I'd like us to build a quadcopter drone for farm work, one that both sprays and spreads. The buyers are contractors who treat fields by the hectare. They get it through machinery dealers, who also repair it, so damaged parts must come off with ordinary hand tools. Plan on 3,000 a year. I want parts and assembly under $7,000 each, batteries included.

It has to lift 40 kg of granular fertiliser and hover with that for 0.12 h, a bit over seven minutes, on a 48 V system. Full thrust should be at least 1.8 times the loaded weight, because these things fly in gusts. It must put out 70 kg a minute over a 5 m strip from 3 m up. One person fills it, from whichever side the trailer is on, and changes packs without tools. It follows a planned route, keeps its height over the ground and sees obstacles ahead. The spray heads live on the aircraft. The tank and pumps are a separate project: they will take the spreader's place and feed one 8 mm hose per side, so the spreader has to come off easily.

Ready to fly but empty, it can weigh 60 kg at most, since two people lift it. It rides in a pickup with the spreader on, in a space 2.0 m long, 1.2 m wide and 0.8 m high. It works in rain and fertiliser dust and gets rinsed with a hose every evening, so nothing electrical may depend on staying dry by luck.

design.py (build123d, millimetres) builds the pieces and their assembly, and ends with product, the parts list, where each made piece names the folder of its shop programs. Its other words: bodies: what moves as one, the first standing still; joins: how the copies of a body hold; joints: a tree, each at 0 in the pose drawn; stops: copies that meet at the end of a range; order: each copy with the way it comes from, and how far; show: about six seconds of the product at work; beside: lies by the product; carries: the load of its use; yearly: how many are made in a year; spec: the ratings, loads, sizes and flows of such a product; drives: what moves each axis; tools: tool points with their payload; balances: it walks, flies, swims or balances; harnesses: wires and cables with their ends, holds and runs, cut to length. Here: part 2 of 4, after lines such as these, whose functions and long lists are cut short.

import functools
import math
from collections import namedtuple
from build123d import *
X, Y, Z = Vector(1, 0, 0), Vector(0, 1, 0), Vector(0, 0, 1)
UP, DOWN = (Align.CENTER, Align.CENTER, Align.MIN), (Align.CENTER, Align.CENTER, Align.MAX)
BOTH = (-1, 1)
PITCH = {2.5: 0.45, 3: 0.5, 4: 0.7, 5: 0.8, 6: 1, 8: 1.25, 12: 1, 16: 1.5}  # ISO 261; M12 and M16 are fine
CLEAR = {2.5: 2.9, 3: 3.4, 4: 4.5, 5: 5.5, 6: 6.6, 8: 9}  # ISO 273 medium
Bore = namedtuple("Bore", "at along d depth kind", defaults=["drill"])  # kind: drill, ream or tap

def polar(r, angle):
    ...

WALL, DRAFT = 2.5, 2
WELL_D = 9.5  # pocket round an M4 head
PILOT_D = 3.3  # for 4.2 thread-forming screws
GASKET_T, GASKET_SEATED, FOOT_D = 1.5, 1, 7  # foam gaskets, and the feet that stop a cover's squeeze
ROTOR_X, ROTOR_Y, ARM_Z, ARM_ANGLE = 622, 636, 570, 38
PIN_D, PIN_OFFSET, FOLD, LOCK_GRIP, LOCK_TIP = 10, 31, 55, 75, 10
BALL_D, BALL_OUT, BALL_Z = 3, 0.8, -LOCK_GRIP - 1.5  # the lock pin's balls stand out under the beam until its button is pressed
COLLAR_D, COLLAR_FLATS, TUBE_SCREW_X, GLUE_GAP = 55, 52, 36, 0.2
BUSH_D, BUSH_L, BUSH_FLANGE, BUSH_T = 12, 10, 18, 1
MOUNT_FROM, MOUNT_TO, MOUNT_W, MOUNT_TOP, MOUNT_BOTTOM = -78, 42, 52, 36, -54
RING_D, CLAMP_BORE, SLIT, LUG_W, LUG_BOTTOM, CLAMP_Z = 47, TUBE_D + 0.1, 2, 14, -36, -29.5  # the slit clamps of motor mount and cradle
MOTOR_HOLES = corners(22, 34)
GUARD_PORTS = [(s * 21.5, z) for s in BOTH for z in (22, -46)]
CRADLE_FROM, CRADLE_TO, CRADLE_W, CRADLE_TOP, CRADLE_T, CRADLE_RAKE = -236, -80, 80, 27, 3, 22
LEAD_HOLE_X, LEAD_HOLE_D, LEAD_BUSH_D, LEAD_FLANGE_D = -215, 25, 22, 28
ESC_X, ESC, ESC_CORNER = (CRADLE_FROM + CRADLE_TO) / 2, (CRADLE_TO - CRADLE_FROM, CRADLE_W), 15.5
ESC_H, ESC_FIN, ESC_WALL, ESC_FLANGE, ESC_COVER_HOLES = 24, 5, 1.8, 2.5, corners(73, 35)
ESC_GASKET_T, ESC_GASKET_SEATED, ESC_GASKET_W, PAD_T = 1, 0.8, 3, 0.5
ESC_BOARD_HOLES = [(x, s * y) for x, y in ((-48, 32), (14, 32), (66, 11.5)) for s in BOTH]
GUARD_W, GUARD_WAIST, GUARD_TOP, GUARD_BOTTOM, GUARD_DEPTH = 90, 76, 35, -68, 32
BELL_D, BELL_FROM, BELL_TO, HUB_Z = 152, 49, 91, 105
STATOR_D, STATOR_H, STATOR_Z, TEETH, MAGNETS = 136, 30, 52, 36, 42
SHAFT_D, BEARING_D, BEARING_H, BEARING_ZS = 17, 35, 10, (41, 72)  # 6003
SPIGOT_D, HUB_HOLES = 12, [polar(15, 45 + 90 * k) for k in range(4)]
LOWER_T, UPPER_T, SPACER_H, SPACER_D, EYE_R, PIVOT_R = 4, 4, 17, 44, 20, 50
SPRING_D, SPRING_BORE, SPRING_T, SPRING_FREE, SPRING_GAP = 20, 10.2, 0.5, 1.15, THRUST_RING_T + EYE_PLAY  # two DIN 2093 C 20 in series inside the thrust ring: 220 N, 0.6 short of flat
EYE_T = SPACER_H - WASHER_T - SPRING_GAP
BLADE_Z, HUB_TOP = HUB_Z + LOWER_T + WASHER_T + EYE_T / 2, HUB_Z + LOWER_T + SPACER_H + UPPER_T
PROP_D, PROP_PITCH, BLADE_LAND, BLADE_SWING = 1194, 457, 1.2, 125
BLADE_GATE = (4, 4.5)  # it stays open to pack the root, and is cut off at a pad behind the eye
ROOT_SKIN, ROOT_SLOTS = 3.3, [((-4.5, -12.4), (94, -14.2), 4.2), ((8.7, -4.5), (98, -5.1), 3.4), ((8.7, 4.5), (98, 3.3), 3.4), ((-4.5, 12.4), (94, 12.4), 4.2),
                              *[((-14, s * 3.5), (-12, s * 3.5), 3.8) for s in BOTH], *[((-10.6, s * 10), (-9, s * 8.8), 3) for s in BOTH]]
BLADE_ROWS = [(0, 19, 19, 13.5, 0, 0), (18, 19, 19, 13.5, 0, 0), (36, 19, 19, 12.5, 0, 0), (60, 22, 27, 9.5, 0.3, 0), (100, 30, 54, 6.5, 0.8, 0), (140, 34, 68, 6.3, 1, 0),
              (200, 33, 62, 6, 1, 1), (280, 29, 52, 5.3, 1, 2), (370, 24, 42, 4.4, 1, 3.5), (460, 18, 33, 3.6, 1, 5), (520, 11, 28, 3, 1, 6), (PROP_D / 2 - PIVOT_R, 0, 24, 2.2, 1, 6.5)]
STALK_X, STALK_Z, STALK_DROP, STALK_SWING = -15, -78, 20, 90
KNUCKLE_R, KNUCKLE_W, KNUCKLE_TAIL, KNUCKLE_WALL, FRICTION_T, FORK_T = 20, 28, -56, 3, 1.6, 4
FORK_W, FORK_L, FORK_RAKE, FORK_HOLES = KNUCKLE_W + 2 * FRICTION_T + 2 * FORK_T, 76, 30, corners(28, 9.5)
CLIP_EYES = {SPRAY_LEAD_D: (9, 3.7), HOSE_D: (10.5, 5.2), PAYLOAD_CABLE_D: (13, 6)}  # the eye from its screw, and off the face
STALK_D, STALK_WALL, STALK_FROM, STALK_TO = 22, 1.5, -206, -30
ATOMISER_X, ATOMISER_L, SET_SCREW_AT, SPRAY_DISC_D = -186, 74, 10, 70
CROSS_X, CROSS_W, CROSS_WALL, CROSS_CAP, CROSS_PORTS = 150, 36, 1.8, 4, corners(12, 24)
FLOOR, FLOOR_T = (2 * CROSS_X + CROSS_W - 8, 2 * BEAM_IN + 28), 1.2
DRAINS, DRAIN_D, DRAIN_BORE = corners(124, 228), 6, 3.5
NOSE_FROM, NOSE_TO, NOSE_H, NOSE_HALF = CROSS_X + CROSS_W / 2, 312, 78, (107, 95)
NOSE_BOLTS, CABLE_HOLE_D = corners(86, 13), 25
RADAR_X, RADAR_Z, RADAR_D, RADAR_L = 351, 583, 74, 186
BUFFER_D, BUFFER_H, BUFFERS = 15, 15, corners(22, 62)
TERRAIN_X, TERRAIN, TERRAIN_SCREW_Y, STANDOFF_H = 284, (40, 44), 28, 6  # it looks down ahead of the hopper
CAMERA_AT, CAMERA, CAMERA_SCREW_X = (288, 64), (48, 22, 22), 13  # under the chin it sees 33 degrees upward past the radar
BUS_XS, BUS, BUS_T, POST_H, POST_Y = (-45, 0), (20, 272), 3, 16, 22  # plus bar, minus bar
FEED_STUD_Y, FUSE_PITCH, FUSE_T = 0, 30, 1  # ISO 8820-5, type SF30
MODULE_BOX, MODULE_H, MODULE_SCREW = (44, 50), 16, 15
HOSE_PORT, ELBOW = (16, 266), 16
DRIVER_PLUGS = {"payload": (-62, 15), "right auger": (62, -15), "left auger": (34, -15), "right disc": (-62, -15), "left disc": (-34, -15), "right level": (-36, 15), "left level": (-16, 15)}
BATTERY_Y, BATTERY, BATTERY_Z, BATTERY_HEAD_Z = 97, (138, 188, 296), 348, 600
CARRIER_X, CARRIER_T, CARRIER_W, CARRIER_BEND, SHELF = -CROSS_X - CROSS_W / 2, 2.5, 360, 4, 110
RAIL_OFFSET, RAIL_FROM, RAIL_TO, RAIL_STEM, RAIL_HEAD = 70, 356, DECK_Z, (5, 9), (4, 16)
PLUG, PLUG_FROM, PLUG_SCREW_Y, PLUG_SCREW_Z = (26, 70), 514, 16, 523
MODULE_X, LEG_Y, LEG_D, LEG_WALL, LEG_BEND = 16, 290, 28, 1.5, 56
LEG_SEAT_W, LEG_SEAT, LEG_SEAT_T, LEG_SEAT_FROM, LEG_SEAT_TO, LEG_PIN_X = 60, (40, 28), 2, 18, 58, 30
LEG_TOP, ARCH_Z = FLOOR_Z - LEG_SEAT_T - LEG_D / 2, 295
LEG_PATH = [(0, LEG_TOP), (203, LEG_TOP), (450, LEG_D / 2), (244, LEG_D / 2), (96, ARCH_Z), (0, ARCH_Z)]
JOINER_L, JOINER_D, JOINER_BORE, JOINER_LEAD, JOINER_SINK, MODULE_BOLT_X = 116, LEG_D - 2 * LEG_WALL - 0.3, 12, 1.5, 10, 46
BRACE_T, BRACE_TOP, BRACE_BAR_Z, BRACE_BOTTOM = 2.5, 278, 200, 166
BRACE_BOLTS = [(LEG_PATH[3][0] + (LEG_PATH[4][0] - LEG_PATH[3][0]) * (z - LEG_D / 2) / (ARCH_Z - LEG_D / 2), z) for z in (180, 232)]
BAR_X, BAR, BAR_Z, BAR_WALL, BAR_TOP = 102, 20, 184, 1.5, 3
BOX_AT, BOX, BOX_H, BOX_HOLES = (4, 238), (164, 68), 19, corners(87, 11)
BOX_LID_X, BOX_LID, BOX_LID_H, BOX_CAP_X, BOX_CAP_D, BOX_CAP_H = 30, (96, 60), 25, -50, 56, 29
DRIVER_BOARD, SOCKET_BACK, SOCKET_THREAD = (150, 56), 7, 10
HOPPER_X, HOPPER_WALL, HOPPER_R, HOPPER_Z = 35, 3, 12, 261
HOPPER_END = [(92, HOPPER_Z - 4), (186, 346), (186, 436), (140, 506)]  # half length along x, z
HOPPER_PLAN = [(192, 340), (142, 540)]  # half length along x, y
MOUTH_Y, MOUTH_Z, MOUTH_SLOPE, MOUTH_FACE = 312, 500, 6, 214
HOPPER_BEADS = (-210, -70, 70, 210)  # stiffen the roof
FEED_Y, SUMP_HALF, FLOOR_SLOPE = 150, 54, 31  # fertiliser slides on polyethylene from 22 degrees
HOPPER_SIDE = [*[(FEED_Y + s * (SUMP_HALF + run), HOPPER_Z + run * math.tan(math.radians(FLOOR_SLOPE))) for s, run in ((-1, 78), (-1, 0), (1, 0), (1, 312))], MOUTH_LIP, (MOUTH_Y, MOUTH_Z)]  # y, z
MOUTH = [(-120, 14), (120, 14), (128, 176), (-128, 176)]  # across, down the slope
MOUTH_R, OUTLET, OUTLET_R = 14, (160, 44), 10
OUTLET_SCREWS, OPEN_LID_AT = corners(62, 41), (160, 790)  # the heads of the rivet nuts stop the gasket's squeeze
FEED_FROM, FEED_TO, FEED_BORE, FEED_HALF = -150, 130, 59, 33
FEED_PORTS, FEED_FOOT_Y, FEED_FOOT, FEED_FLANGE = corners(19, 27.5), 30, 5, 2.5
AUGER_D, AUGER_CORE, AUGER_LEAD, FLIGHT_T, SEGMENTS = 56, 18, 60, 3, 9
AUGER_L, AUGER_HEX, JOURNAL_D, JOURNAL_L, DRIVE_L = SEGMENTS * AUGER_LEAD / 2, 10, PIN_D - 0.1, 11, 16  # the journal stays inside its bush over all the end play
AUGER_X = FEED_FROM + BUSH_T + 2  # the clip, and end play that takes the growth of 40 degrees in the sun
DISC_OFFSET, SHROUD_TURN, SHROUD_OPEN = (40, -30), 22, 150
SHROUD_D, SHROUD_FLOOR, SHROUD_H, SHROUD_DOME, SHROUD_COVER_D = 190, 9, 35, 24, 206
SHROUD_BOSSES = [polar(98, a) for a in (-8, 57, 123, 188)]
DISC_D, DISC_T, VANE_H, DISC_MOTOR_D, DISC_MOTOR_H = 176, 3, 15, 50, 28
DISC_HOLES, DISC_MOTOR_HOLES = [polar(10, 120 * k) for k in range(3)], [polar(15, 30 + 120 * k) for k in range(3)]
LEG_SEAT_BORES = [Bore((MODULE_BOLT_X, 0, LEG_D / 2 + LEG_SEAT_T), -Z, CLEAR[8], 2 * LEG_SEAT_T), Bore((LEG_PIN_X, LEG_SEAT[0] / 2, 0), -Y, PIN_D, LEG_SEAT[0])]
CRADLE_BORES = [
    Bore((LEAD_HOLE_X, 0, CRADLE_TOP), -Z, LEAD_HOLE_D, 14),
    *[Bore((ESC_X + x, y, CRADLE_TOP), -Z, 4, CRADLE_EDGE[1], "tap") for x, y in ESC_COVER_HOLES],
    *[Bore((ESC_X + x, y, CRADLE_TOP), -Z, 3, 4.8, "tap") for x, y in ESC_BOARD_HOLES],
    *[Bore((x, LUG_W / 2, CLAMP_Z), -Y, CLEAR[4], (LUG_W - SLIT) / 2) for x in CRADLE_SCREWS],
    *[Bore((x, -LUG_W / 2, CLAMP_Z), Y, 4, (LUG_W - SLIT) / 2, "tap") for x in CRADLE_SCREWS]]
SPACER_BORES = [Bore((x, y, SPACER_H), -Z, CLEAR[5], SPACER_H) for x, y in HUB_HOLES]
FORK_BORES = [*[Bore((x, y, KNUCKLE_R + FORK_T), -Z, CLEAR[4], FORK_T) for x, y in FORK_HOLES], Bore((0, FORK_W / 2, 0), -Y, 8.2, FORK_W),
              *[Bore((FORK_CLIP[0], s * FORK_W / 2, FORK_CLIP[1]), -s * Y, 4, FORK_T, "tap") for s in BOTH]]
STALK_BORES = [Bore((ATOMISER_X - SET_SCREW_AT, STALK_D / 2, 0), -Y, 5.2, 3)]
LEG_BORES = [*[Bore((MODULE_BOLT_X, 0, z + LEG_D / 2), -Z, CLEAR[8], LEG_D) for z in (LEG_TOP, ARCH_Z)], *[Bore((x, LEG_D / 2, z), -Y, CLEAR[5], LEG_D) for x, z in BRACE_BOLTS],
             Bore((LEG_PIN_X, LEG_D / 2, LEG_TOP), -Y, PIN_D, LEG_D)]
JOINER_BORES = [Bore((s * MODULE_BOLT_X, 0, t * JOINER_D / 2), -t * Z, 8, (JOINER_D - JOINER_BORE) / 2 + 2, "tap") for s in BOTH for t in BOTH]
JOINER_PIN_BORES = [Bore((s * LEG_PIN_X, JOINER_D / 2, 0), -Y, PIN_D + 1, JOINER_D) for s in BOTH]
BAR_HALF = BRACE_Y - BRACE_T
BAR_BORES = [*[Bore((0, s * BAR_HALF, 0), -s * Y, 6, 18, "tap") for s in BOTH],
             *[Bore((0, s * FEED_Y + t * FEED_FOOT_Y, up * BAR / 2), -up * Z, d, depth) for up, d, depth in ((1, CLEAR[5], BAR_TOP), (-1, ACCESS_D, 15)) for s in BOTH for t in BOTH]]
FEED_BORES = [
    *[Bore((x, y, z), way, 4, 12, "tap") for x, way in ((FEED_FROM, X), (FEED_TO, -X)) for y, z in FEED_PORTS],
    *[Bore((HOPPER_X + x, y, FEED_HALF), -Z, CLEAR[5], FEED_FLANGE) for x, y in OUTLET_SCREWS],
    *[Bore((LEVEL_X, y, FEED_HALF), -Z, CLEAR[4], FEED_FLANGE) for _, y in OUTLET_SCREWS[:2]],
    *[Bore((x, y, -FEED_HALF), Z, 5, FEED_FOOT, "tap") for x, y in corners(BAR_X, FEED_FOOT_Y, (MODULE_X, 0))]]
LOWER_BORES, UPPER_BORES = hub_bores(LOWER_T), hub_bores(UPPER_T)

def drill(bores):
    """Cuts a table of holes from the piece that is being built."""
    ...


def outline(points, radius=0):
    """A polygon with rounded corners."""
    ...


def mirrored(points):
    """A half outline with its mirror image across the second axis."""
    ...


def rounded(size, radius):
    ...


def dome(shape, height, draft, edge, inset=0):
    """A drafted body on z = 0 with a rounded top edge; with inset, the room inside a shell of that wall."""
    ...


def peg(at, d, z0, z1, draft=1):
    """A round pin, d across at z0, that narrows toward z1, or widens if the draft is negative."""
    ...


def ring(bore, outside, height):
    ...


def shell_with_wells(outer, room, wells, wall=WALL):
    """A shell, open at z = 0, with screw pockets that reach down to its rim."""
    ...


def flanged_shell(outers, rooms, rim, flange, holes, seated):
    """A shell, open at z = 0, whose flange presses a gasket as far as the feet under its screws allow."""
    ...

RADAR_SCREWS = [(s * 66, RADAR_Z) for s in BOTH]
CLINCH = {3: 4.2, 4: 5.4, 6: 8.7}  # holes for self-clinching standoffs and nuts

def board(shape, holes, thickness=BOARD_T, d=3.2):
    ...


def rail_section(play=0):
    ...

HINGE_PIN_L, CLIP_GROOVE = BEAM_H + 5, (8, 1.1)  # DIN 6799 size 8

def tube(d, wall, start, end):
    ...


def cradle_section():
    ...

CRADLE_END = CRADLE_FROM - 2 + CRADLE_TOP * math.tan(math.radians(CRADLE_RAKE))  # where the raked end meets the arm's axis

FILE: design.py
def make_controller_cradle():
    with BuildPart() as cradle:
        extrude(Plane.YZ.offset(CRADLE_TO) * cradle_section(), CRADLE_FROM - CRADLE_TO - 5)
        split(bisect_by=Plane((CRADLE_END, 0, 0), z_dir=(polar(1, CRADLE_RAKE)[0], 0, polar(1, CRADLE_RAKE)[1])))
        Box(-4 * CRADLE_FROM, SLIT, -LUG_BOTTOM, align=DOWN, mode=Mode.SUBTRACT)
        drill(CRADLE_BORES)
    return cradle.part


LEAD_BOSS_W, LEAD_BOSS_TOP, LEAD_BOSS_END = 26, 45, -86
LEAD_COLLAR, LEAD_COLLAR_T, LEAD_SQUEEZE = 4, 4, 0.6


def lead_collar_outline(squeeze, foot):
    """Seen along the arm, with heights from the cover's rim."""
    half, top = LEAD_BOSS_W / 2 + LEAD_COLLAR - squeeze, LEAD_BOSS_TOP + LEAD_COLLAR - squeeze - CRADLE_TOP - ESC_GASKET_SEATED
    return outline(mirrored([(half + (top - foot) / 10, foot), (half, top)]))


def make_lead_collar():  # seals the motor's lead boss in the controller's cover
    with BuildPart() as collar:
        with BuildSketch():
            add(lead_collar_outline(0, 0))
            with Locations((0, (MOUNT_TOP + LEAD_BOSS_TOP) / 2 - CRADLE_TOP - ESC_GASKET_SEATED)):
                Rectangle(LEAD_BOSS_W - LEAD_SQUEEZE, LEAD_BOSS_TOP - MOUNT_TOP - LEAD_SQUEEZE, mode=Mode.SUBTRACT)
        extrude(amount=LEAD_COLLAR_T)
    return collar.part


def lead_notch():
    with BuildPart() as notch:
        extrude(Plane.YZ.offset(ESC[0] / 2 - 8) * lead_collar_outline(LEAD_SQUEEZE, -1), 60)
    return notch.part


def controller_outline(inset):
    x, y, corner = ESC[0] / 2 - inset, ESC[1] / 2 - inset, ESC_CORNER - inset * (2 - math.sqrt(2))
    return outline(mirrored([(x - corner, -y), (x, corner - y), (x, y - corner), (x - corner, y)]), 10 - inset)


def controller_board_outline():
    with BuildSketch() as shape:
        add(controller_outline(ESC_GASKET_W + 1))
        with Locations((-ESC[0] / 2, 0)):
            SlotCenterToCenter(2 * (LEAD_HOLE_X - CRADLE_FROM), LEAD_FLANGE_D + 2, mode=Mode.SUBTRACT)
    return shape.sketch


def make_controller_gasket():  # of heat-conducting silicone, so that the cover's fins share the cradle's heat
    with BuildPart() as gasket:
        with BuildSketch():
            add(controller_outline(0))
            add(controller_outline(ESC_GASKET_W), mode=Mode.SUBTRACT)
        extrude(amount=ESC_GASKET_T)
    return gasket.part


def make_controller_cover():
    outer, room = (dome(controller_outline(1), ESC_H, DRAFT, 4, inset) for inset in (0, ESC_WALL))
    with BuildPart() as cover:
        add(flanged_shell([outer], [room], rounded(ESC, 4), ESC_FLANGE, ESC_COVER_HOLES, ESC_GASKET_SEATED))
        with BuildSketch(Plane.XY.offset(ESC_H)):  # cooling fins in the rotor's wash
            with GridLocations(1, 8, 1, 8):
                SlotOverall(116, 2.4)
        extrude(amount=ESC_FIN, taper=4)
        add(lead_notch(), mode=Mode.SUBTRACT)
    return cover.part


GUARD_SLOT, GUARD_MIDDLE = (22, 62), (GUARD_TOP + GUARD_BOTTOM) / 2


def make_end_guard():
    shape = outline(mirrored([(GUARD_W / 2 - 2, GUARD_BOTTOM), (GUARD_WAIST / 2, GUARD_MIDDLE), (GUARD_W / 2 + 2, GUARD_TOP)]), 11)
    with BuildPart() as guard:
        add(shell_with_wells(dome(shape, GUARD_DEPTH, 2, 5), dome(shape, GUARD_DEPTH, 2, 5, WALL), GUARD_PORTS))
        extrude(Plane((0, GUARD_MIDDLE, GUARD_DEPTH - WALL)) * rounded(GUARD_SLOT, 7), WALL, mode=Mode.SUBTRACT)
    return guard.part


def hub_outline():
    return outline(mirrored([(PIVOT_R + 17, -15), (PIVOT_R + 17, 15), (0, 26)]) + [(0, -26)], 14)


def hub_plate(t, bores):
    with BuildPart() as plate:
        extrude(hub_outline(), t)
        drill(bores)
    return plate.part


def make_lower_hub_plate():
    return hub_plate(LOWER_T, LOWER_BORES)


def make_upper_hub_plate():
    return hub_plate(UPPER_T, UPPER_BORES)


def make_hub_spacer():
    with BuildPart() as spacer:
        Cylinder(SPACER_D / 2, SPACER_H, align=UP)
        chamfer(spacer.edges().group_by(Axis.Z)[-1], 0.5)
        Hole(SPIGOT_D / 2)
        drill(SPACER_BORES)
    return spacer.part


def root_slots(wing, hand):
    """Narrow slots in the underside, along the pull, let the thick root cool; they leave an even skin."""
    with BuildPart() as slots:
        with BuildSketch(Plane.XY.offset(-EYE_T / 2 - 1)):
            for (x0, y0), (x1, y1), width in ROOT_SLOTS:
                SlotCenterPoint(((x0 + x1) / 2, hand * (y0 + y1) / 2), (x1, hand * y1), width)
        extrude(amount=SPACER_H, taper=1)
        add(Pos(0, 0, -ROOT_SKIN) * wing, mode=Mode.INTERSECT)
    return slots.part


def blade(hand):
    """A blade along x from its pivot; hand 1 turns anticlockwise seen from above."""
    # With 6% of camber a pair lifts 226 N for 14 N m at 1900 rpm, and 455 N for 28 N m at 2700.
    with BuildPart() as wing:
        for x, lead, trail, thick, share, rise in BLADE_ROWS:
            chord, slope, swell = lead + trail, share * PROP_PITCH / (2 * math.pi * (x + PIVOT_R)), (thick - BLADE_LAND) / 2
            # control points: place along the chord, share of the thickness, camber
            net = [(0, 0, 0), (0.03, 1.15, 0), (0.5 - 0.15 * share, 1.15 + 0.35 * share, 0.1), (0.97 - 0.27 * share, 1.15 - 0.7 * share, 0.08), (1, 0, 0)]
            skins = [[(hand * (lead - u * chord), (lead - u * chord) * slope + c * chord * share + rise + s * (BLADE_LAND / 2 + t * swell)) for u, t, c in net] for s in BOTH]
            with BuildSketch(Plane.YZ.offset(x)):
                with BuildLine():
                    Bezier(*skins[0])
                    Line(skins[0][-1], skins[1][-1])
                    Bezier(*skins[1][::-1])
                    Line(skins[1][0], skins[0][0])
                make_face()
        loft()
        add([peg((0, 0), 2 * EYE_R, 0, s * EYE_T / 2, 3) for s in BOTH])
        add(root_slots(wing.part, hand), mode=Mode.SUBTRACT)
        with Locations((-EYE_R, 0)):
            Box(1, *BLADE_GATE, align=UP)
        Hole(BUSH_D / 2)
    return wing.part


def make_blade_ccw():
    return blade(1)


def make_blade_cw():
    return blade(-1)


# Spray stalks


def fork_section():
    top, inside = KNUCKLE_R + FORK_T, FORK_W / 2 - FORK_T
    return outline(mirrored([(inside, KNUCKLE_R), (inside, -16), (FORK_W / 2, -16), (FORK_W / 2, top)]), 1)


FORK_HALF = FORK_L / 2 - (KNUCKLE_R + FORK_T) * math.tan(math.radians(FORK_RAKE))  # at the pivot's height


def make_stalk_fork():
    with BuildPart() as fork:
        extrude(Plane.YZ * fork_section(), FORK_L, both=True)
        for s in BOTH:
            split(bisect_by=Plane((s * FORK_HALF, 0, 0), z_dir=(-s * polar(1, FORK_RAKE)[0], 0, polar(1, FORK_RAKE)[1])))
        drill(FORK_BORES)
    return fork.part


def make_stalk_knuckle():
    """It turns about its own z. Its top flat meets the fork when the stalk is stowed, its end flat when the stalk hangs."""
    r, low, high = KNUCKLE_R, -STALK_DROP - KNUCKLE_W / 2 - 1, -STALK_DROP + KNUCKLE_W / 2 + 1
    with BuildSketch() as head:
        add(outline([(r, r), (-16, r), (STALK_TO, high), (STALK_TO, low), (0, low), (r, -16)]))
        fillet(head.vertices().filter_by(lambda v: v.X + v.Y < 2 * r - 1 and v.X > STALK_TO), 6)
        fillet(head.vertices().sort_by_distance((r, r, 0))[0], r + 1)
    with BuildSketch() as pocket:
        add(head.sketch)
        offset(amount=-KNUCKLE_WALL)
        Circle(8.5, mode=Mode.SUBTRACT)
    with BuildPart() as knuckle:
        for s in BOTH:
            extrude(head.sketch, s * KNUCKLE_W / 2, taper=1)
        for s in BOTH:
            extrude(Pos(0, 0, s * KNUCKLE_W / 2) * pocket.sketch, s * (KNUCKLE_WALL - KNUCKLE_W) / 2, taper=1.5, mode=Mode.SUBTRACT)
        add(Solid.make_cylinder(STALK_D / 2 + 2.4, STALK_TO - KNUCKLE_TAIL + 1, Plane((KNUCKLE_TAIL, -STALK_DROP, 0), x_dir=Y, z_dir=X)))
        add([knuckle_socket(), *[peg((0, 0), 8.2, 0, s * KNUCKLE_W, -0.6) for s in BOTH]], mode=Mode.SUBTRACT)
    return knuckle.part


def knuckle_socket():
    """The drafted bore that the tube is bonded into."""
    depth = STALK_TO - KNUCKLE_TAIL
    return Plane((STALK_TO, -STALK_DROP, 0), x_dir=Y, z_dir=-X) * peg((0, 0), STALK_D + GLUE_GAP, 0, depth, -0.55)


def make_stalk_tube():
    with BuildPart() as stalk:
        add(tube(STALK_D, STALK_WALL, STALK_FROM, STALK_TO))
        drill(STALK_BORES)
    return stalk.part


SPRAY_DISC_T, SPRAY_HUB_H, SPRAY_SHAFT_D = 2.5, 9, 6


def make_spray_disc():
    with BuildPart() as disc:
        add(peg((0, 0), SPRAY_DISC_D, 0, SPRAY_DISC_T, DRAFT))
        with BuildSketch(Plane.XY.offset(SPRAY_DISC_T)):  # ribs lead the liquid to the rim
            with PolarLocations(SPRAY_DISC_D / 2 - 11, 18):
                SlotOverall(20, 1.8)
        extrude(amount=5, taper=DRAFT)
        add(peg((0, 0), 11, SPRAY_DISC_T, SPRAY_HUB_H, DRAFT))
        extrude(d_section(SPRAY_SHAFT_D + 0.05, 0.5), SPRAY_HUB_H, taper=-0.6, mode=Mode.SUBTRACT)
    return disc.part


def d_section(d, flat):
    with BuildSketch() as section:
        Circle(d / 2)
        with Locations((d - flat, 0)):
            Rectangle(d, d, mode=Mode.SUBTRACT)
    return section.sketch


# Granule module


def make_leg_half():  # two of them close a loop
    with BuildPart() as leg:
        with BuildLine(Plane.XZ) as path:
            FilletPolyline(*LEG_PATH, radius=LEG_BEND)
        with BuildSketch(Plane((0, 0, LEG_TOP), x_dir=(0, 1, 1), z_dir=X)):
            Circle(LEG_D / 2)
            Circle(LEG_D / 2 - LEG_WALL, mode=Mode.SUBTRACT)
        sweep(path=path.line)
        drill(LEG_BORES)
    return leg.part


def make_leg_joiner():
    with BuildPart() as joiner:
        revolve(outline(mirrored([(JOINER_L / 2, JOINER_BORE / 2), (JOINER_L / 2, JOINER_D / 2 - 0.5), (JOINER_L / 2 - JOINER_LEAD, JOINER_D / 2)])), Axis.X)
        drill(JOINER_BORES + JOINER_PIN_BORES)
        add([Solid.make_cone(JOINER_SINK / 2, 1, JOINER_SINK / 2 - 1, Plane(b.at, x_dir=Y, z_dir=b.along)) for b in JOINER_BORES], mode=Mode.SUBTRACT)
    return joiner.part


def leg_saddle_section():
    top, half = LEG_D / 2 + LEG_SEAT_T, LEG_SEAT[0] / 2
    with BuildSketch() as section:
        add(outline(mirrored([(half, top - LEG_SEAT[1]), (half, top - 9), (LEG_SEAT_W / 2, top - 4), (LEG_SEAT_W / 2, top)]), 1))
        with Locations((0, -LEG_D / 2)):
            SlotOverall(2 * LEG_D, LEG_D, rotation=90, mode=Mode.SUBTRACT)
    return section.sketch


def make_leg_saddle():  # pinned to the tube and flat under the beam, it keeps the loop from rolling sideways
    with BuildPart() as saddle:
        extrude(Plane.YZ.offset(LEG_SEAT_FROM) * leg_saddle_section(), LEG_SEAT_TO - LEG_SEAT_FROM)
        drill(LEG_SEAT_BORES)
    return saddle.part


BOX_SCREWS = [(BOX_AT[0] + x, BOX_AT[1] + y) for x, y in BOX_HOLES]
DRIVER_SOCKETS = [(BOX_AT[0] + x, BOX_AT[1] + y) for x, y in DRIVER_PLUGS.values()]
POWER_SOCKETS, SENSOR_SOCKETS = DRIVER_SOCKETS[:-2], DRIVER_SOCKETS[-2:]


def make_leg_brace():
    (x0, z0), (x1, z1) = BRACE_BOLTS
    edge = [(x0 + 11 + (x1 - x0) * (z - z0) / (z1 - z0), z) for z in (BRACE_BOTTOM, BRACE_TOP)]
    with BuildPart() as brace:
        with BuildSketch():
            add(outline(mirrored([(BAR_X - 24, BRACE_BAR_Z), (BAR_X - 10, BRACE_BOTTOM), *edge]), 5))
            for places, d in ((mirrored(BRACE_BOLTS), CLEAR[5]), (mirrored([(BAR_X, BAR_Z)]), CLEAR[6]), (BOX_SCREWS, CLINCH[4]), (POWER_SOCKETS, 16.2), (SENSOR_SOCKETS, 12.2)):
                with Locations(*places):
                    Circle(d / 2, mode=Mode.SUBTRACT)
        extrude(amount=BRACE_T)
    return brace.part


def cross_bar_section():
    with BuildSketch() as section:
        RectangleRounded(BAR, BAR, 2)
        with Locations((0, (BAR_WALL - BAR_TOP) / 2)):  # the feeders' screws pass the lower wall and bear on the thick upper one
            RectangleRounded(BAR - 2 * BAR_WALL, BAR - BAR_WALL - BAR_TOP, 1, mode=Mode.SUBTRACT)
        Rectangle(BAR - BAR_WALL, 2)
        Circle(4.5)
        Circle((6 - PITCH[6]) / 2, mode=Mode.SUBTRACT)
    return section.sketch


def make_cross_bar():
    with BuildPart() as bar:
        extrude(Plane.XZ * cross_bar_section(), BAR_HALF, both=True)
        drill(BAR_BORES)
    return bar.part


def driver_rim():
    x, y = BOX[0] / 2 + 2, BOX[1] / 2 + 2
    ear = [half + 7 for half in BOX_HOLES[-1]]
    return outline(mirrored([(x, -y), (ear[0], -ear[1]), (ear[0], ear[1]), (x, y)]), 8)


def make_driver_cover():
    steps = ((0, rounded(BOX, 9), BOX_H, 3), (BOX_LID_X, rounded(BOX_LID, 9), BOX_LID_H, 4), (BOX_CAP_X, Circle(BOX_CAP_D / 2), BOX_CAP_H, 6))
    outers, rooms = ([Pos(x, 0) * dome(shape, height, DRAFT, edge, inset) for x, shape, height, edge in steps] for inset in (0, WALL))
    with BuildPart() as cover:
        add(flanged_shell(outers, rooms, driver_rim(), WALL, BOX_HOLES, GASKET_SEATED))
        with BuildSketch(Plane((BOX_LID_X, 0, BOX_LID_H))):
            with GridLocations(14, 1, 5, 1):
                SlotOverall(46, 2, rotation=90)
        extrude(amount=2, taper=5)
    return cover.part


def make_driver_gasket():  # closed-cell EPDM foam
    with BuildPart() as gasket:
        with BuildSketch():
            add(driver_rim())
            RectangleRounded(BOX[0] - 8, BOX[1] - 8, 5, mode=Mode.SUBTRACT)
            with Locations(*BOX_HOLES):
                Circle(FOOT_D / 2 + 0.25, mode=Mode.SUBTRACT)
        extrude(amount=GASKET_T)
    return gasket.part


def mouth_plane(side):
    """The sloping face round a filling mouth; its y runs down the slope."""
    return Plane((0, side * MOUTH_Y, MOUTH_Z), x_dir=side * X, z_dir=(0, side * polar(1, MOUTH_SLOPE)[1], polar(1, MOUTH_SLOPE)[0]))


def floor_bead(r):  # stiffens a floor along its slope
    with BuildPart() as bead:
        with BuildSketch(Plane.YZ):
            with Locations((200, 0)):
                SlotCenterToCenter(400, 2 * r)
            split(bisect_by=Plane.XZ)
        revolve(axis=Axis.Y)
    return bead.part


@functools.cache
def hopper_body(inset):
    plan = HOPPER_PLAN[::-1] + [(x, -y) for x, y in HOPPER_PLAN]
    with BuildPart() as body:
        for plane, half, mode in ((Plane.YZ, HOPPER_SIDE, Mode.ADD), (Plane.XZ, HOPPER_END, Mode.INTERSECT), (Plane.XY, plan, Mode.INTERSECT)):
            with BuildSketch(plane):
                add(outline(mirrored(half)))
                if inset:
                    offset(amount=-inset, kind=Kind.INTERSECTION)
            extrude(amount=2 * MOUTH_Z, both=True, mode=mode)
        fillet(body.edges(), HOPPER_R - inset)
        with Locations(*[(0, y, MOUTH_Z + 44) for y in HOPPER_BEADS]):
            Cylinder(50 + inset, 2 * HOPPER_PLAN[0][0], rotation=(0, 90, 90), mode=Mode.SUBTRACT)
        add([Rot(Z=turn) * Pos(0, *HOPPER_SIDE[2]) * Rot(X=FLOOR_SLOPE) * Pos(0, 70, -44) * floor_bead(50 + inset) for turn in (0, 180)], mode=Mode.SUBTRACT)
    return body.part


HOPPER_INSERTS = [(x, s * FEED_Y + y) for s in BOTH for x, y in OUTLET_SCREWS]
INSERT_D = 7


def make_hopper():  # 57 L, and 40 kg of urea up to the mouths
    with BuildPart() as hopper:
        add(hopper_body(0))
        add(hopper_body(HOPPER_WALL), mode=Mode.SUBTRACT)
        for s in BOTH:
            extrude(mouth_plane(s) * outline(MOUTH, MOUTH_R), HOPPER_WALL + 1, both=True, mode=Mode.SUBTRACT)
            extrude(Plane((0, s * FEED_Y, HOPPER_Z)) * rounded(OUTLET, OUTLET_R), HOPPER_WALL + 1, both=True, mode=Mode.SUBTRACT)
        drill([Bore((*at, HOPPER_Z), Z, INSERT_D, HOPPER_WALL) for at in HOPPER_INSERTS])
    return hopper.part


def make_hopper_lid():
    with BuildPart() as lid:
        # its bead snaps behind the hopper's wall: how far each layer stands out from the mouth, from and to what height
        for grow, z0, z1, mode in ((8, 0, WALL, Mode.ADD), (0.5, -HOPPER_WALL - 4, 0, Mode.ADD), (2, -HOPPER_WALL - 2, -HOPPER_WALL, Mode.ADD), (-WALL, -HOPPER_WALL - 4, 0, Mode.SUBTRACT)):
            with BuildSketch(Plane.XY.offset(z0)):
                add(outline(MOUTH, MOUTH_R))
                if grow:
                    offset(amount=grow)
            extrude(amount=z1 - z0, mode=mode)
        extrude(Plane((0, MOUTH[-1][1] + 12, 0)) * rounded((50, 30), 8), WALL)  # pull tab
    return lid.part


def make_outlet_gasket():  # closed-cell EPDM foam
    with BuildPart() as gasket:
        with BuildSketch():
            RectangleRounded(OUTLET[0] + 20, 2 * OUTLET_SCREWS[-1][1] + 18, 6)
            RectangleRounded(*OUTLET, OUTLET_R, mode=Mode.SUBTRACT)
            with Locations(*OUTLET_SCREWS):
                Circle(5.25, mode=Mode.SUBTRACT)
        extrude(amount=GASKET_T)
    return gasket.part


def feeder_section():
    with BuildSketch() as section:
        Circle(FEED_BORE / 2 + 2.2)
        Rectangle(47, 2 * FEED_HALF)
        with Locations((0, FEED_HALF - FEED_FLANGE / 2)):
            RectangleRounded(2 * OUTLET_SCREWS[-1][1] + 14, FEED_FLANGE, 0.5)
        with Locations((0, FEED_FOOT / 2 - FEED_HALF)):
            RectangleRounded(2 * FEED_FOOT_Y + 12, FEED_FOOT, 0.5)
        Circle(FEED_BORE / 2, mode=Mode.SUBTRACT)
        with Locations(*FEED_PORTS):
            Circle((4 - PITCH[4]) / 2, mode=Mode.SUBTRACT)
    return section.sketch


def make_feeder_housing():
    with BuildPart() as housing:
        extrude(Plane.YZ.offset(FEED_FROM) * feeder_section(), FEED_TO - FEED_FROM)
        extrude(Plane((HOPPER_X, 0, 0)) * rounded(OUTLET, OUTLET_R), FEED_HALF, mode=Mode.SUBTRACT)
        drill(FEED_BORES)
    return housing.part


def hexagon(flats):
    with BuildSketch() as section:
        RegularPolygon(flats / 2, 6, major_radius=False)
    return section.sketch


def half_turn(section):
    """A section screwed through half of the auger's lead."""
    return Solid.extrude_linear_with_rotation(section.face(), (0, 0, 0), (0, 0, AUGER_LEAD / 2), 180)


def make_auger():  # half a turn of the feed screw; 124 cm3 a turn, so 40 kg of urea a minute at 540 rpm and 80% fill
    r, height, tilt = AUGER_CORE / 2, AUGER_LEAD / 2, 55
    with BuildSketch() as flight:
        add(outline([(x, y) for y, x in mirrored([(2, r - 2), polar(AUGER_D / 2 + 2, 180 * FLIGHT_T / AUGER_LEAD)[::-1]])]))
        Circle(AUGER_D / 2, mode=Mode.INTERSECT)
    with BuildPart() as segment:
        # the hub is drafted both ways from a slanted parting that follows the flight
        for plane, radii in ((Plane.XY, (r - 0.3, r - 0.3)), (Plane(Pos(0, 0, height / 2) * Rot(Y=tilt)), (r / polar(1, tilt)[0], r)), (Plane.XY.offset(height), (r - 0.3, r - 0.3))):
            with BuildSketch(plane):
                Ellipse(*radii)
        loft(ruled=True)
        add(half_turn(flight.sketch).split(Plane.ZX.offset(-FLIGHT_T / 2)))  # its ends keep a land
        for s in BOTH:
            extrude(Plane.XY.offset(height / 2) * hexagon(AUGER_HEX + 0.1), s * height / 2, taper=-0.6, mode=Mode.SUBTRACT)
    return segment.part


def make_auger_shaft():
    with BuildPart() as shaft:
        extrude(hexagon(AUGER_HEX), AUGER_L + DRIVE_L)
        Cylinder(JOURNAL_D / 2, JOURNAL_L, align=DOWN)
        chamfer(shaft.edges().group_by(Axis.Z)[0], 0.5)
        add(Pos(0, 0, -CLIP_GROOVE[1]) * ring(CLIP_GROOVE[0], PIN_D + 2, CLIP_GROOVE[1]), mode=Mode.SUBTRACT)
    return shaft.part


def disc_frame(hand):
    """Where the disc lies in a shroud; hand 1 is the left one."""
    return Pos(hand * DISC_OFFSET[0], DISC_OFFSET[1]) * Rot(Z=-hand * SHROUD_TURN)


def shroud_neck(grow, foot):
    """The spout from the feeder to the vanes; the screw heads and the auger's bush lie in it."""
    return [peg(at, d + 2 * grow, SHROUD_FLOOR, foot, DRAFT) for at, d in (((0, 0), FEED_BORE + 1), *[(port, WELL_D) for port in FEED_PORTS])]


def disc_shroud(hand):
    back = SHROUD_FLOOR - WALL
    with BuildPart() as pan:
        add([peg((0, 0), SHROUD_D, SHROUD_H, back, DRAFT), *[peg(at, 10, SHROUD_H, back, 0.6) for at in SHROUD_BOSSES]])
        add([peg((0, 0), SHROUD_D - 2 * WALL, SHROUD_H, SHROUD_FLOOR, DRAFT), *[peg(at, PILOT_D + 0.2, SHROUD_H, SHROUD_FLOOR, 0.5) for at in SHROUD_BOSSES]], mode=Mode.SUBTRACT)
        add(shroud_opening(), mode=Mode.SUBTRACT)
    with BuildPart() as shroud:
        add([disc_frame(hand) * pan.part, *shroud_neck(WALL, 0)])
        add(shroud_neck(0, WALL), mode=Mode.SUBTRACT)
        with BuildSketch():  # the granules come in between three spokes
            Circle(FEED_BORE / 2 - 1)
            Circle(BUSH_FLANGE / 2 + 0.5, mode=Mode.SUBTRACT)
            with PolarLocations(FEED_BORE / 4, 3, start_angle=90):
                Rectangle(FEED_BORE / 2, 5, mode=Mode.SUBTRACT)
        extrude(amount=WALL, mode=Mode.SUBTRACT)
        add(peg((0, 0), BUSH_FLANGE, WALL, SHROUD_FLOOR))
        drill([Bore((0, 0, 0), Z, BUSH_D, SHROUD_FLOOR), *[Bore((*at, 0), Z, CLEAR[4], WALL) for at in FEED_PORTS]])
    return shroud.part


def make_right_disc_shroud():
    return disc_shroud(-1)


def make_left_disc_shroud():
    return disc_shroud(1)


def shroud_opening():
    """The sector through which the disc throws."""
    with BuildPart() as sector:
        low = -SHROUD_D / 2 * polar(1, SHROUD_OPEN / 2)[0]
        extrude(Plane.YZ * outline([(low, SHROUD_FLOOR), (low + 3, SHROUD_H + 1), (-2 * SHROUD_D, SHROUD_H + 1), (-2 * SHROUD_D, SHROUD_FLOOR)]), 2 * SHROUD_D, both=True)
    return sector.part


MOTOR_LEAD_AT = (0, 17)


def make_shroud_cover():
    with BuildPart() as cover:
        add([peg((0, 0), SHROUD_COVER_D, 0, WALL, DRAFT), peg((0, 0), DISC_MOTOR_D + 22, 0, SHROUD_DOME, 10)])
        with BuildSketch(Plane.XY.offset(WALL)):
            with PolarLocations(62, 6, start_angle=30):
                SlotOverall(62, 2)
        extrude(amount=7, taper=DRAFT)
        add(peg((0, 0), DISC_MOTOR_D + 22 - 2 * WALL, 0, SHROUD_DOME - WALL, 10), mode=Mode.SUBTRACT)
        drill([*[Bore((*at, 0), Z, CLEAR[4], WALL) for at in SHROUD_BOSSES], *[Bore((*at, SHROUD_DOME), -Z, CLEAR[3], WALL) for at in DISC_MOTOR_HOLES], Bore((*MOTOR_LEAD_AT, SHROUD_DOME), -Z, 12, WALL)])
    return cover.part


def make_spreading_disc():  # at full flow 0.28 N m turns it at 520 rpm; the granules leave at 6 m/s, for a 6 m swath from 3 m up
    with BuildPart() as disc:
        add(peg((0, 0), DISC_D, DISC_T, 0, DRAFT))
        with BuildSketch(Plane.XY.offset(DISC_T)):
            with PolarLocations(DISC_D / 4 + 10, 6):
                SlotOverall(DISC_D / 2 - 24, 2.6)
        extrude(amount=VANE_H, taper=1)
        drill([Bore((0, 0, 0), Z, 8.1, DISC_T), *[Bore((*at, 0), Z, CLEAR[3], DISC_T) for at in DISC_HOLES]])
    return disc.part


# Bought units, with the tapped holes that screws go into

MOTOR_BORES = [Bore((x, y, MOUNT_TOP), Z, 6, 10, "tap") for x, y in MOTOR_HOLES]
BELL_BORES = [Bore((x, y, HUB_Z), -Z, 5, 13, "tap") for x, y in HUB_HOLES]
ATOMISER_BORES = [Bore((0, 19, SET_SCREW_AT), -Y, 5, 9, "tap")]
SPINDLE_END = ATOMISER_L + 1 + SPRAY_HUB_H

SPINDLE_BORES = [Bore((0, 0, SPINDLE_END), -Z, 4, 10, "tap")]
DISC_STATOR_BORES = [Bore((*at, 0), -Z, 3, 5, "tap") for at in DISC_MOTOR_HOLES]
DISC_ROTOR_BORES = [Bore((*at, -DISC_MOTOR_H), Z, 3, 6, "tap") for at in DISC_HOLES]
RADAR_BORES = [Bore((NOSE_TO - RADAR_X, y, 0), X, 4, 10, "tap") for y, _ in RADAR_SCREWS]
CAMERA_BORES = [Bore((s * CAMERA_SCREW_X, 0, 0), -Z, 3, 7, "tap") for s in BOTH]
TERRAIN_BORES = [Bore((0, s * TERRAIN_SCREW_Y, 0), Z, 4, 6, "tap") for s in BOTH]
MODULE_BORES = [Bore((s * MODULE_SCREW, 0, 0), Z, 4, 7, "tap") for s in BOTH]
LEVEL_BORES = [Bore((0, y, 0), Z, 4, 7, "tap") for _, y in OUTLET_SCREWS[:2]]
BUFFER_BORES = [Bore((0, 0, 0), Z, 4, 5, "tap"), Bore((0, 0, BUFFER_H), -Z, 4, 5, "tap")]
INSULATOR_BORES = [Bore((0, 0, 0), Z, 5, 7.6, "tap"), Bore((0, 0, POST_H), -Z, 5, 6, "tap")]
FUSE_POST_BORES = [Bore((0, 0, 0), Z, 5, 7.6, "tap"), Bore((0, 0, POST_H + BUS_T), -Z, 5, 7.6, "tap")]
SADDLE_BORES = [Bore((0, 0, 0), Z, 4, 6, "tap")]
PLUG_BORES = [Bore((0, s * PLUG_SCREW_Y, PLUG_SCREW_Z), -X, 5, 12, "tap") for s in BOTH]
ANTENNA_STUD, SADDLE_H, CLIP_T, MODULE_JACK_Y, VIDEO_JACK = 5, 22, 2, 15, (14, -14)
INLET_Y, INLET_Z = -24, 60


def round_bar(d, z0, z1):
    return Solid.make_cylinder(d / 2, z1 - z0, Plane.XY.offset(z0))


def stator_teeth():
    with BuildPart() as teeth:
        with BuildSketch(Plane.XY.offset(STATOR_Z)):
            with PolarLocations(STATOR_D / 2 - 11, TEETH):
                Rectangle(21.8, 4.5)
        extrude(amount=STATOR_H)
    return teeth.part


def make_motor_stator():
    with BuildPart() as stator:
        top = BEARING_ZS[1] + BEARING_H
        revolve(Plane.XZ * outline([(0, MOUNT_TOP), (56, MOUNT_TOP), (BELL_D / 2 - 2, 44), (BELL_D / 2 - 2, BELL_FROM - 1.5), (23, BELL_FROM - 1.5), (23, 63), (41, 63), (41, STATOR_Z), (48, STATOR_Z),
                                    (48, STATOR_Z + STATOR_H), (41, STATOR_Z + STATOR_H), (41, 68), (23, 68), (23, top), (0, top)]), Axis.Z)
        add(stator_teeth())
        with Locations((LEAD_BOSS_END + 16, 0, MOUNT_TOP)):
            Box(32, LEAD_BOSS_W, LEAD_BOSS_TOP - MOUNT_TOP, align=UP)
        add([round_bar(BEARING_D, MOUNT_TOP, BEARING_ZS[0] + BEARING_H), round_bar(BEARING_D, BEARING_ZS[1], top)], mode=Mode.SUBTRACT)
        drill([Bore((0, 0, MOUNT_TOP), Z, BEARING_D - 4, top), *MOTOR_BORES])
    return stator.part


def make_motor_winding():
    with BuildPart() as winding:
        with BuildSketch(Plane.XY.offset(STATOR_Z - 3)):
            with PolarLocations(STATOR_D / 2 - 10.5, TEETH):
                Rectangle(16, 8)
        extrude(amount=STATOR_H + 6)
        add(Pos(0, 0, STATOR_Z - 3) * ring(STATOR_D - 34, STATOR_D - 28, 2))
        add(stator_teeth(), mode=Mode.SUBTRACT)
    return winding.part


def make_motor_bell():
    with BuildPart() as bell:
        r, low, high = BELL_D / 2, BEARING_ZS[0], BEARING_ZS[1] + BEARING_H
        revolve(Plane.XZ * outline([(0, low - 3), (11, low - 3), (11, low - 0.05), (SHAFT_D / 2 - 0.02, low - 0.05), (SHAFT_D / 2 - 0.02, high), (11, high), (11, BELL_TO - 4), (r - 3, BELL_TO - 4),
                                    (r - 3, BELL_FROM), (r, BELL_FROM), (r, BELL_TO - 3), (r - 3, BELL_TO), (32, BELL_TO), (26, HUB_Z), (SPIGOT_D / 2 - 0.04, HUB_Z),
                                    (SPIGOT_D / 2 - 0.04, HUB_TOP - 1), (SPIGOT_D / 2 - 1, HUB_TOP), (0, HUB_TOP)]), Axis.Z)
        with BuildSketch(Plane.XY.offset(STATOR_Z)):  # magnets
            with PolarLocations(STATOR_D / 2 + 3.1, MAGNETS):
                Rectangle(5, 8)
        extrude(amount=STATOR_H)
        with BuildSketch(Plane.XY.offset(BELL_TO)):  # vents
            Circle(r - 10)
            Circle(40, mode=Mode.SUBTRACT)
            with PolarLocations(r / 2, 6):
                Rectangle(r, 16, mode=Mode.SUBTRACT)
        extrude(amount=-4, mode=Mode.SUBTRACT)
        drill(BELL_BORES)
    return bell.part


def make_atomiser_body():
    with BuildPart() as body:
        revolve(Plane.XZ * outline([(STALK_D / 2 + 0.05, 0), (17, 0), (19, 3), (19, 43), (17, 46), (12, 48), (12, ATOMISER_L - 6), (18, ATOMISER_L - 3), (18, ATOMISER_L), (SPRAY_SHAFT_D / 2 + 0.04, ATOMISER_L),
                                    (SPRAY_SHAFT_D / 2 + 0.04, 44), (11.3, 44), (11.3, 25), (0, 25), (0, ATOMISER_X - STALK_FROM), (STALK_D / 2 + 0.05, ATOMISER_X - STALK_FROM)]), Axis.Z)
        add([Solid.make_cylinder(4, 14, Plane((0, INLET_Y, INLET_Z), z_dir=Y)), Pos(0, INLET_Y) * round_bar(10, INLET_Z - ELBOW, INLET_Z + 5)])  # elbow for the hose
        drill([*ATOMISER_BORES, Bore((0, INLET_Y, INLET_Z), Y, 5, 18)])
        drill([Bore((0, INLET_Y, INLET_Z + 3), -Z, 6, ELBOW + 3), Bore((0, -8.5, INLET_Z), Z, 4, ATOMISER_L)])
    return body.part


def make_atomiser_spindle():
    with BuildPart() as spindle:
        add([round_bar(22, 25.1, 43.9), round_bar(SPRAY_SHAFT_D, 40, ATOMISER_L + 1), round_bar(10, ATOMISER_L + 0.2, ATOMISER_L + 1)])
        extrude(Plane.XY.offset(ATOMISER_L + 1) * d_section(SPRAY_SHAFT_D, 0.5), SPRAY_HUB_H - 0.2)
        drill(SPINDLE_BORES)
    return spindle.part


GEARMOTOR_D, GEARMOTOR_L, GEARMOTOR_FLANGE, GEARMOTOR_LEAD_Z = 54, 42, 4, 30


def make_gearmotor_case():
    with BuildPart() as case:
        with BuildSketch():
            RectangleRounded(47, 2 * FEED_HALF, 4)
            Circle(FEED_BORE / 2 + 2)
        extrude(amount=GEARMOTOR_FLANGE)
        add([round_bar(GEARMOTOR_D, 0, GEARMOTOR_L), round_bar(FEED_BORE - 0.4, -4, 0)])  # the spigot holds the lip seal
        chamfer(case.edges().group_by(Axis.Z)[-1] + case.edges().group_by(Axis.Z)[0], 1)
        add([round_bar(AUGER_CORE + 0.1, -4, 4), round_bar(30.2, 4, 16)], mode=Mode.SUBTRACT)
        drill([Bore((*at, 0), Z, CLEAR[4], GEARMOTOR_FLANGE) for at in FEED_PORTS])
    return case.part


def make_gearmotor_shaft():  # it turns the auger's shaft in a hexagon, and its face takes the thrust
    face = AUGER_X + AUGER_L - FEED_TO
    with BuildPart() as shaft:
        add([round_bar(30, 4.1, 15.9), round_bar(AUGER_CORE, face, 5)])
        extrude(Plane.XY.offset(face) * hexagon(AUGER_HEX + 0.1), DRIVE_L, mode=Mode.SUBTRACT)
        add(peg((0, 0), AUGER_HEX + 3, face, face + 2, 45), mode=Mode.SUBTRACT)
    return shaft.part


def make_disc_motor_base():
    with BuildPart() as base:
        add([round_bar(DISC_MOTOR_D - 4, -6, 0), round_bar(DISC_MOTOR_D - 7, 7 - DISC_MOTOR_H, -6)])
        drill([Bore((0, 0, 0), -Z, 6.06, DISC_MOTOR_H), *DISC_STATOR_BORES])
        drill([Bore((0, 0, 0), -Z, 11, 3)])
    return base.part


def make_disc_motor_bell():
    with BuildPart() as bell:
        r, h = DISC_MOTOR_D / 2, DISC_MOTOR_H
        revolve(Plane.XZ * outline([(0, -1.5), (5, -1.5), (5, -2.9), (3, -2.9), (3, 6.9 - h), (r - 3, 6.9 - h), (r - 3, -7), (r, -7), (r, 2 - h), (r - 2, -h), (4, -h), (4, -h - DISC_T), (0, -h - DISC_T)]), Axis.Z)
        drill(DISC_ROTOR_BORES)
    return bell.part


def plug_blades():
    with BuildPart() as blades:
        with Locations((-PLUG[0] / 2, 0, BATTERY_HEAD_Z)):
            with GridLocations(1, 10, 1, 6):
                Box(16, 3, 16, align=UP)
    return blades.part


def make_battery():  # x from the carrier's back, z from the floor
    depth, width, height = BATTERY
    middle, top = -depth / 2 - 0.3, BATTERY_Z + height
    with BuildPart() as pack:
        extrude(Plane((middle, 0, BATTERY_Z)) * rounded((depth, width - 6), 10), height)
        add(Pos(middle - 2, 0, BATTERY_HEAD_Z) * dome(rounded((depth + 4, width), 12), top - BATTERY_HEAD_Z + 2, 1, 6))
        extrude(Plane((middle - 2, 0, BATTERY_Z)) * rounded((depth + 4, width), 12), 26)
        with Locations((middle, 0, BATTERY_Z + 26)):  # cooling ribs
            with GridLocations(20, 1, 6, 1):
                Box(6, width - 1, 170, align=UP)
            with Locations((-depth / 2, 0)):
                with GridLocations(1, 22, 1, 7):
                    Box(6, 6, 170, align=UP)
        extrude(Plane((middle, 0, top - 16)) * rounded((76, 104), 10), 20, mode=Mode.SUBTRACT)
        with BuildSketch(Plane.YZ.offset(middle)):  # carrying handle
            add(outline(mirrored([(72, top - 20), (56, top + 16)]), 6))
            add(outline(mirrored([(54, top - 16), (47, top + 6)]), 3), mode=Mode.SUBTRACT)
        extrude(amount=13, both=True)
        with BuildSketch(Plane.XZ):  # release grip of the latch
            with Locations((-depth - 6, BATTERY_HEAD_Z + 14)):
                RectangleRounded(34, 46, 10)
                RectangleRounded(20, 30, 5, mode=Mode.SUBTRACT)
        extrude(amount=20, both=True)
        with Locations(*[(middle + x, s * width / 2, BATTERY_HEAD_Z + 26) for s in BOTH for x in (-34, 26)]):
            Box(42, 8, 22, mode=Mode.SUBTRACT)
        extrude(Plane.XZ * outline([(0, BATTERY_Z), (0, BATTERY_Z + CARRIER_BEND), (-CARRIER_BEND, BATTERY_Z)]), width, both=True, mode=Mode.SUBTRACT)
        for s in BOTH:  # ways for the rails, with funnels at their mouths, and for the socket
            extrude(Plane((0, s * RAIL_OFFSET, BATTERY_Z)) * rail_section(0.3), RAIL_TO + 1 - BATTERY_Z, mode=Mode.SUBTRACT)
            extrude(Plane((-RAIL_STEM[0] - RAIL_HEAD[0] / 2, s * RAIL_OFFSET, BATTERY_Z)) * rounded((RAIL_HEAD[0] + 9, RAIL_HEAD[1] + 9), 5), 12, taper=20, mode=Mode.SUBTRACT)
        with Locations((0, 0, BATTERY_Z)):
            Box(2 * PLUG[0] + 1, PLUG[1] + 2, BATTERY_HEAD_Z - BATTERY_Z, align=UP, mode=Mode.SUBTRACT)
        extrude(Plane.XY.offset(BATTERY_Z) * rounded((2 * PLUG[0] + 13, PLUG[1] + 14), 7), 16, taper=20, mode=Mode.SUBTRACT)
        add(plug_blades(), mode=Mode.SUBTRACT)
        back = -PLUG[0] - 0.5  # the latch: a sprung tongue whose barb catches under the socket
        with Locations((back, 0, PLUG_FROM - 14)):
            Box(14, 24, 64, align=UP, mode=Mode.SUBTRACT)
        extrude(Plane.XZ * outline([(back, PLUG_FROM + 50), (back, PLUG_FROM), (back + 1.3, PLUG_FROM), (back + 1.3, PLUG_FROM - 2), (back, PLUG_FROM - 10), (back - 2.5, PLUG_FROM - 10), (back - 2.5, PLUG_FROM + 50)]), 10, both=True)
    return pack.part


def make_battery_socket():
    with BuildPart() as socket:
        with Locations((-PLUG[0] / 2, 0, PLUG_FROM)):
            Box(*PLUG, BATTERY_HEAD_Z - PLUG_FROM, align=UP)
        chamfer(socket.edges().group_by(Axis.Z)[-1], 4)
        sleeve = Solid.make_cylinder(CABLE_HOLE_D / 2 - 0.4, CARRIER_T + CROSS_W + 1, Plane((0, 0, ARM_Z), z_dir=X))  # guards the leads in the beam
        add([plug_blades(), sleeve])
        drill([*PLUG_BORES, Bore((CARRIER_T, 0, ARM_Z), X, CABLE_HOLE_D - 3.5, CROSS_W + 1)])
    return socket.part


def make_radar():
    with BuildPart() as radar:
        Cylinder(RADAR_D / 2, RADAR_L, rotation=(90, 0, 0))
        fillet(radar.edges().filter_by(GeomType.CIRCLE), 9)
        extrude(Plane.YZ * rounded((RADAR_L - 26, 44), 8), NOSE_TO - RADAR_X)
        drill(RADAR_BORES)
    return radar.part


def make_camera():
    with BuildPart() as camera:
        extrude(rounded(CAMERA[:2], 3), -CAMERA[2])
        add(Solid.make_cylinder(7, CAMERA[0] / 2 + 6, Plane((0, 0, -CAMERA[2] / 2), z_dir=X)))
        drill(CAMERA_BORES)
    return camera.part


def make_terrain_radar():
    with BuildPart() as sensor:
        extrude(rounded(TERRAIN, 4), 12)
        extrude(rounded((12, 2 * TERRAIN_SCREW_Y + 12), 4), 6)
        extrude(rounded((TERRAIN[0] - 7, TERRAIN[1] - 7), 4), -WALL)
        drill(TERRAIN_BORES)
    return sensor.part


def receiver(*jacks):  # the case of the radio and of the RTK receiver, with its SMA jacks
    with BuildPart() as case:
        add(dome(rounded(MODULE_BOX, 4), MODULE_H, 1, 1.5))
        with Locations(*[(*at, MODULE_H) for at in ((0, -MODULE_JACK_Y), (0, MODULE_JACK_Y), *jacks)]):
            Cylinder(3.2, 6, align=UP)
        drill(MODULE_BORES)
    return case.part


def make_level_sensor():
    with BuildPart() as sensor:
        add(dome(rounded((30, 40), 4), 22, 1, 3))
        extrude(rounded((12, 2 * OUTLET_SCREWS[-1][1] + 12), 4), 8)
        drill(LEVEL_BORES)
    return sensor.part


def make_feed_fuse():
    with BuildPart() as fuse:
        extrude(rounded((FUSE_PITCH + 12, 12), 3), FUSE_T)
        Box(16, 12, 7, align=UP)
        drill([Bore((s * FUSE_PITCH / 2, 0, 0), Z, CLEAR[d], FUSE_T) for s, d in zip(BOTH, (5, 6))])
    return fuse.part


def panel_socket(d):  # IEC 61076-2, with a mounting thread d; its O-ring lies under the shoulder
    with BuildPart() as socket:
        add([round_bar(d + 4, -SOCKET_BACK, 0), round_bar(d, 0, SOCKET_THREAD)])
        add(Pos(0, 0, 1) * ring(d - 8, d - 4, SOCKET_THREAD), mode=Mode.SUBTRACT)
    return socket.part


def make_lock_bolt():  # a ball lock pin; z = 0 under the head
    with BuildPart() as pin:
        revolve(Plane.XZ * outline([(0, -LOCK_GRIP - LOCK_TIP), (PIN_D / 2 - 1.5, -LOCK_GRIP - LOCK_TIP), (PIN_D / 2 - 0.03, 3 - LOCK_GRIP - LOCK_TIP), (PIN_D / 2 - 0.03, 0), (7, 0), (7, 8), (10, 11), (10, 14), (4, 14), (4, 17), (0, 17)]), Axis.Z)
        drill([Bore((0, PIN_D / 2, BALL_Z), -Y, BALL_D + 0.1, PIN_D)])
    return pin.part


def make_lock_ball():
    with BuildPart() as ball:
        Sphere(BALL_D / 2)
    return ball.part


def make_disc_spring():
    inner, outer, height = SPRING_BORE / 2, SPRING_D / 2, SPRING_GAP / 2
    with BuildPart() as spring:
        revolve(Plane.XZ * outline([(outer, 0), (outer, SPRING_T), (inner, height), (inner, height - SPRING_T)]), Axis.Z)
    return spring.part


def make_leg_pin():  # ISO 8752
    with BuildPart() as pin:
        Cylinder(PIN_D / 2, LEG_SEAT[0], align=DOWN)
        chamfer(pin.edges().filter_by(GeomType.CIRCLE), 0.8)
        Hole(PIN_D / 2 - 2)
        with Locations((PIN_D / 2, 0)):
            Box(PIN_D, 1, LEG_SEAT[0], align=DOWN, mode=Mode.SUBTRACT)
    return pin.part


def antenna(d, height):
    with BuildPart() as mast:
        Cylinder(d / 2, height, align=UP)
        fillet(mast.edges().group_by(Axis.Z)[-1], d / 4)
        add([peg((0, 0), max(d + 1, 22), 0, 12, 2), round_bar(12, -ANTENNA_STUD, 0)])
    return mast.part


def make_rtk_antenna():
    return antenna(25, 56)


def make_radio_antenna():
    return antenna(14, 80)


def tapped_post(d, height, bores):
    with BuildPart() as post:
        Cylinder(d / 2, height, align=UP)
        drill(bores)
    return post.part


def make_tie_saddle():
    with BuildPart() as saddle:
        extrude(rounded((12, 14), 2), SADDLE_H)
        with Locations((0, 0, SADDLE_H - 4)):
            Box(12, 6, 3, mode=Mode.SUBTRACT)
        drill(SADDLE_BORES)
    return saddle.part


def p_clip(d, screw=4):
    along, off = CLIP_EYES[d]
    with BuildPart() as clip:
        with BuildSketch(Plane.YZ):
            add(outline([(5, 0), (5, CLIP_T), (-along, CLIP_T), (-along, 0)]))
            with Locations((-along, off)):
                Circle(off)
                Circle(d / 2, mode=Mode.SUBTRACT)
        extrude(amount=4.5, both=True)
        Hole(CLEAR[screw] / 2)
    return clip.part


def make_hose_coupling():  # the liquid module plugs in from below; the elbow points along x
    with BuildPart() as coupling:
        add([round_bar(17, 0, ELBOW + 7), round_bar(12, -10, 0), round_bar(10, -18, -10), Solid.make_cylinder(5, ELBOW, Plane((0, 0, ELBOW), z_dir=X))])
        drill([Bore((0, 0, ELBOW + 3), -Z, 6, 3 * ELBOW)])
        drill([Bore((0, 0, ELBOW), X, 5, ELBOW)])
    return coupling.part


def thin_nut(d):
    with BuildPart() as nut:
        extrude(hexagon(d + 3), 2.5)
        Hole(d / 2)
    return nut.part


def make_thermal_pad():
    return board(controller_board_outline(), ESC_BOARD_HOLES, PAD_T)


def grommet(bore, hole, panel, lip=2.5):
    with BuildPart() as rubber:
        add([ring(bore, hole + 5, 2), Pos(0, 0, -panel - 2) * ring(bore, hole + 2 * lip, panel + 2)])
        add(Pos(0, 0, -panel) * ring(hole, hole + 6, panel), mode=Mode.SUBTRACT)
    return rubber.part


def make_drain_valve():  # a duckbill: water in the bay opens its lips, a jet from below shuts them
    low = -FLOOR_T - 2
    with BuildPart() as lips:
        add(round_bar(DRAIN_D, low - 8, low))
        extrude(Plane.XZ * outline(mirrored([(0.8, low - 8), (DRAIN_D / 2, low)])), DRAIN_D, both=True, mode=Mode.INTERSECT)
        extrude(Plane.XZ * outline(mirrored([(0.2, low - 8), (1.6, low)])), 1.9, both=True, mode=Mode.SUBTRACT)
    with BuildPart() as valve:
        add([grommet(DRAIN_BORE, DRAIN_D, FLOOR_T), lips.part])
    return valve.part


def flanged_sleeve(bore, outside, length, flange):
    with BuildPart() as sleeve:
        add([round_bar(outside, BUSH_T - length, 0), round_bar(flange, 0, BUSH_T)])
        Hole(bore / 2)
    return sleeve.part


def press_nut(d, shank, outside, height):
    with BuildPart() as nut:
        add([round_bar(shank, -0.9, 0), round_bar(outside, 0, height)])
        Hole(d / 2)
    return nut.part


def make_clip():
    with BuildPart() as clip:
        add(ring(CLIP_GROOVE[0], 16, 1))
        with Locations((8, 0)):
            Box(16, 6.5, 4, mode=Mode.SUBTRACT)
    return clip.part


def key_socket(flats, top, depth):
    with BuildSketch(Plane.XY.offset(top)) as key:
        RegularPolygon(flats / 2, 6, major_radius=False)
    extrude(key.sketch, -depth, mode=Mode.SUBTRACT)


@functools.cache
def cap_screw(d, length):  # ISO 4762
    head, key = {3: (5.5, 2.5), 4: (7, 3), 5: (8.5, 4), 6: (10, 5), 8: (13, 6)}[d]
    with BuildPart() as screw:
        add([round_bar(head, 0, d), round_bar(d, -length, 0)])
        chamfer(screw.edges().group_by(Axis.Z)[0] + screw.edges().group_by(Axis.Z)[-1], d / 10)
        key_socket(key, d, 0.55 * d)
    return screw.part


@functools.cache
def tapping_screw(d, length):  # pan head, thread-forming
    with BuildPart() as screw:
        revolve(Plane.XZ * outline([(0, -length), (0.4, -length), (d / 2, 0.8 * d - length), (d / 2, 0), (4, 0), (4, 3.5), (0, 3.5)]), Axis.Z)
        fillet(screw.edges().filter_by(GeomType.CIRCLE).group_by(Axis.Z)[-1], 1.4)
        key_socket(2.5, 3.5, 1.9)
    return screw.part


@functools.cache
def button_screw(d, length):  # ISO 7380
    head, key = {3: (5.7, 2), 4: (7.6, 2.5), 5: (9.5, 3), 6: (10.5, 4), 8: (14, 5)}[d]
    with BuildPart() as screw:
        revolve(Plane.XZ * outline([(0, -length), (0.38 * d, -length), (d / 2, 0.12 * d - length), (d / 2, 0), (head / 2, 0), (head / 2, 0.55 * d), (0, 0.55 * d)]), Axis.Z)
        fillet(screw.edges().filter_by(GeomType.CIRCLE).group_by(Axis.Z)[-1], 0.45 * d)
        key_socket(key, 0.55 * d, 0.33 * d)
    return screw.part


def set_screw(d, length):  # ISO 4026
    with BuildPart() as screw:
        add(round_bar(d, -length, 0))
        chamfer(screw.edges().group_by(Axis.Z)[0], 0.12 * d)
        key_socket(d / 2, 0, 3)
    return screw.part
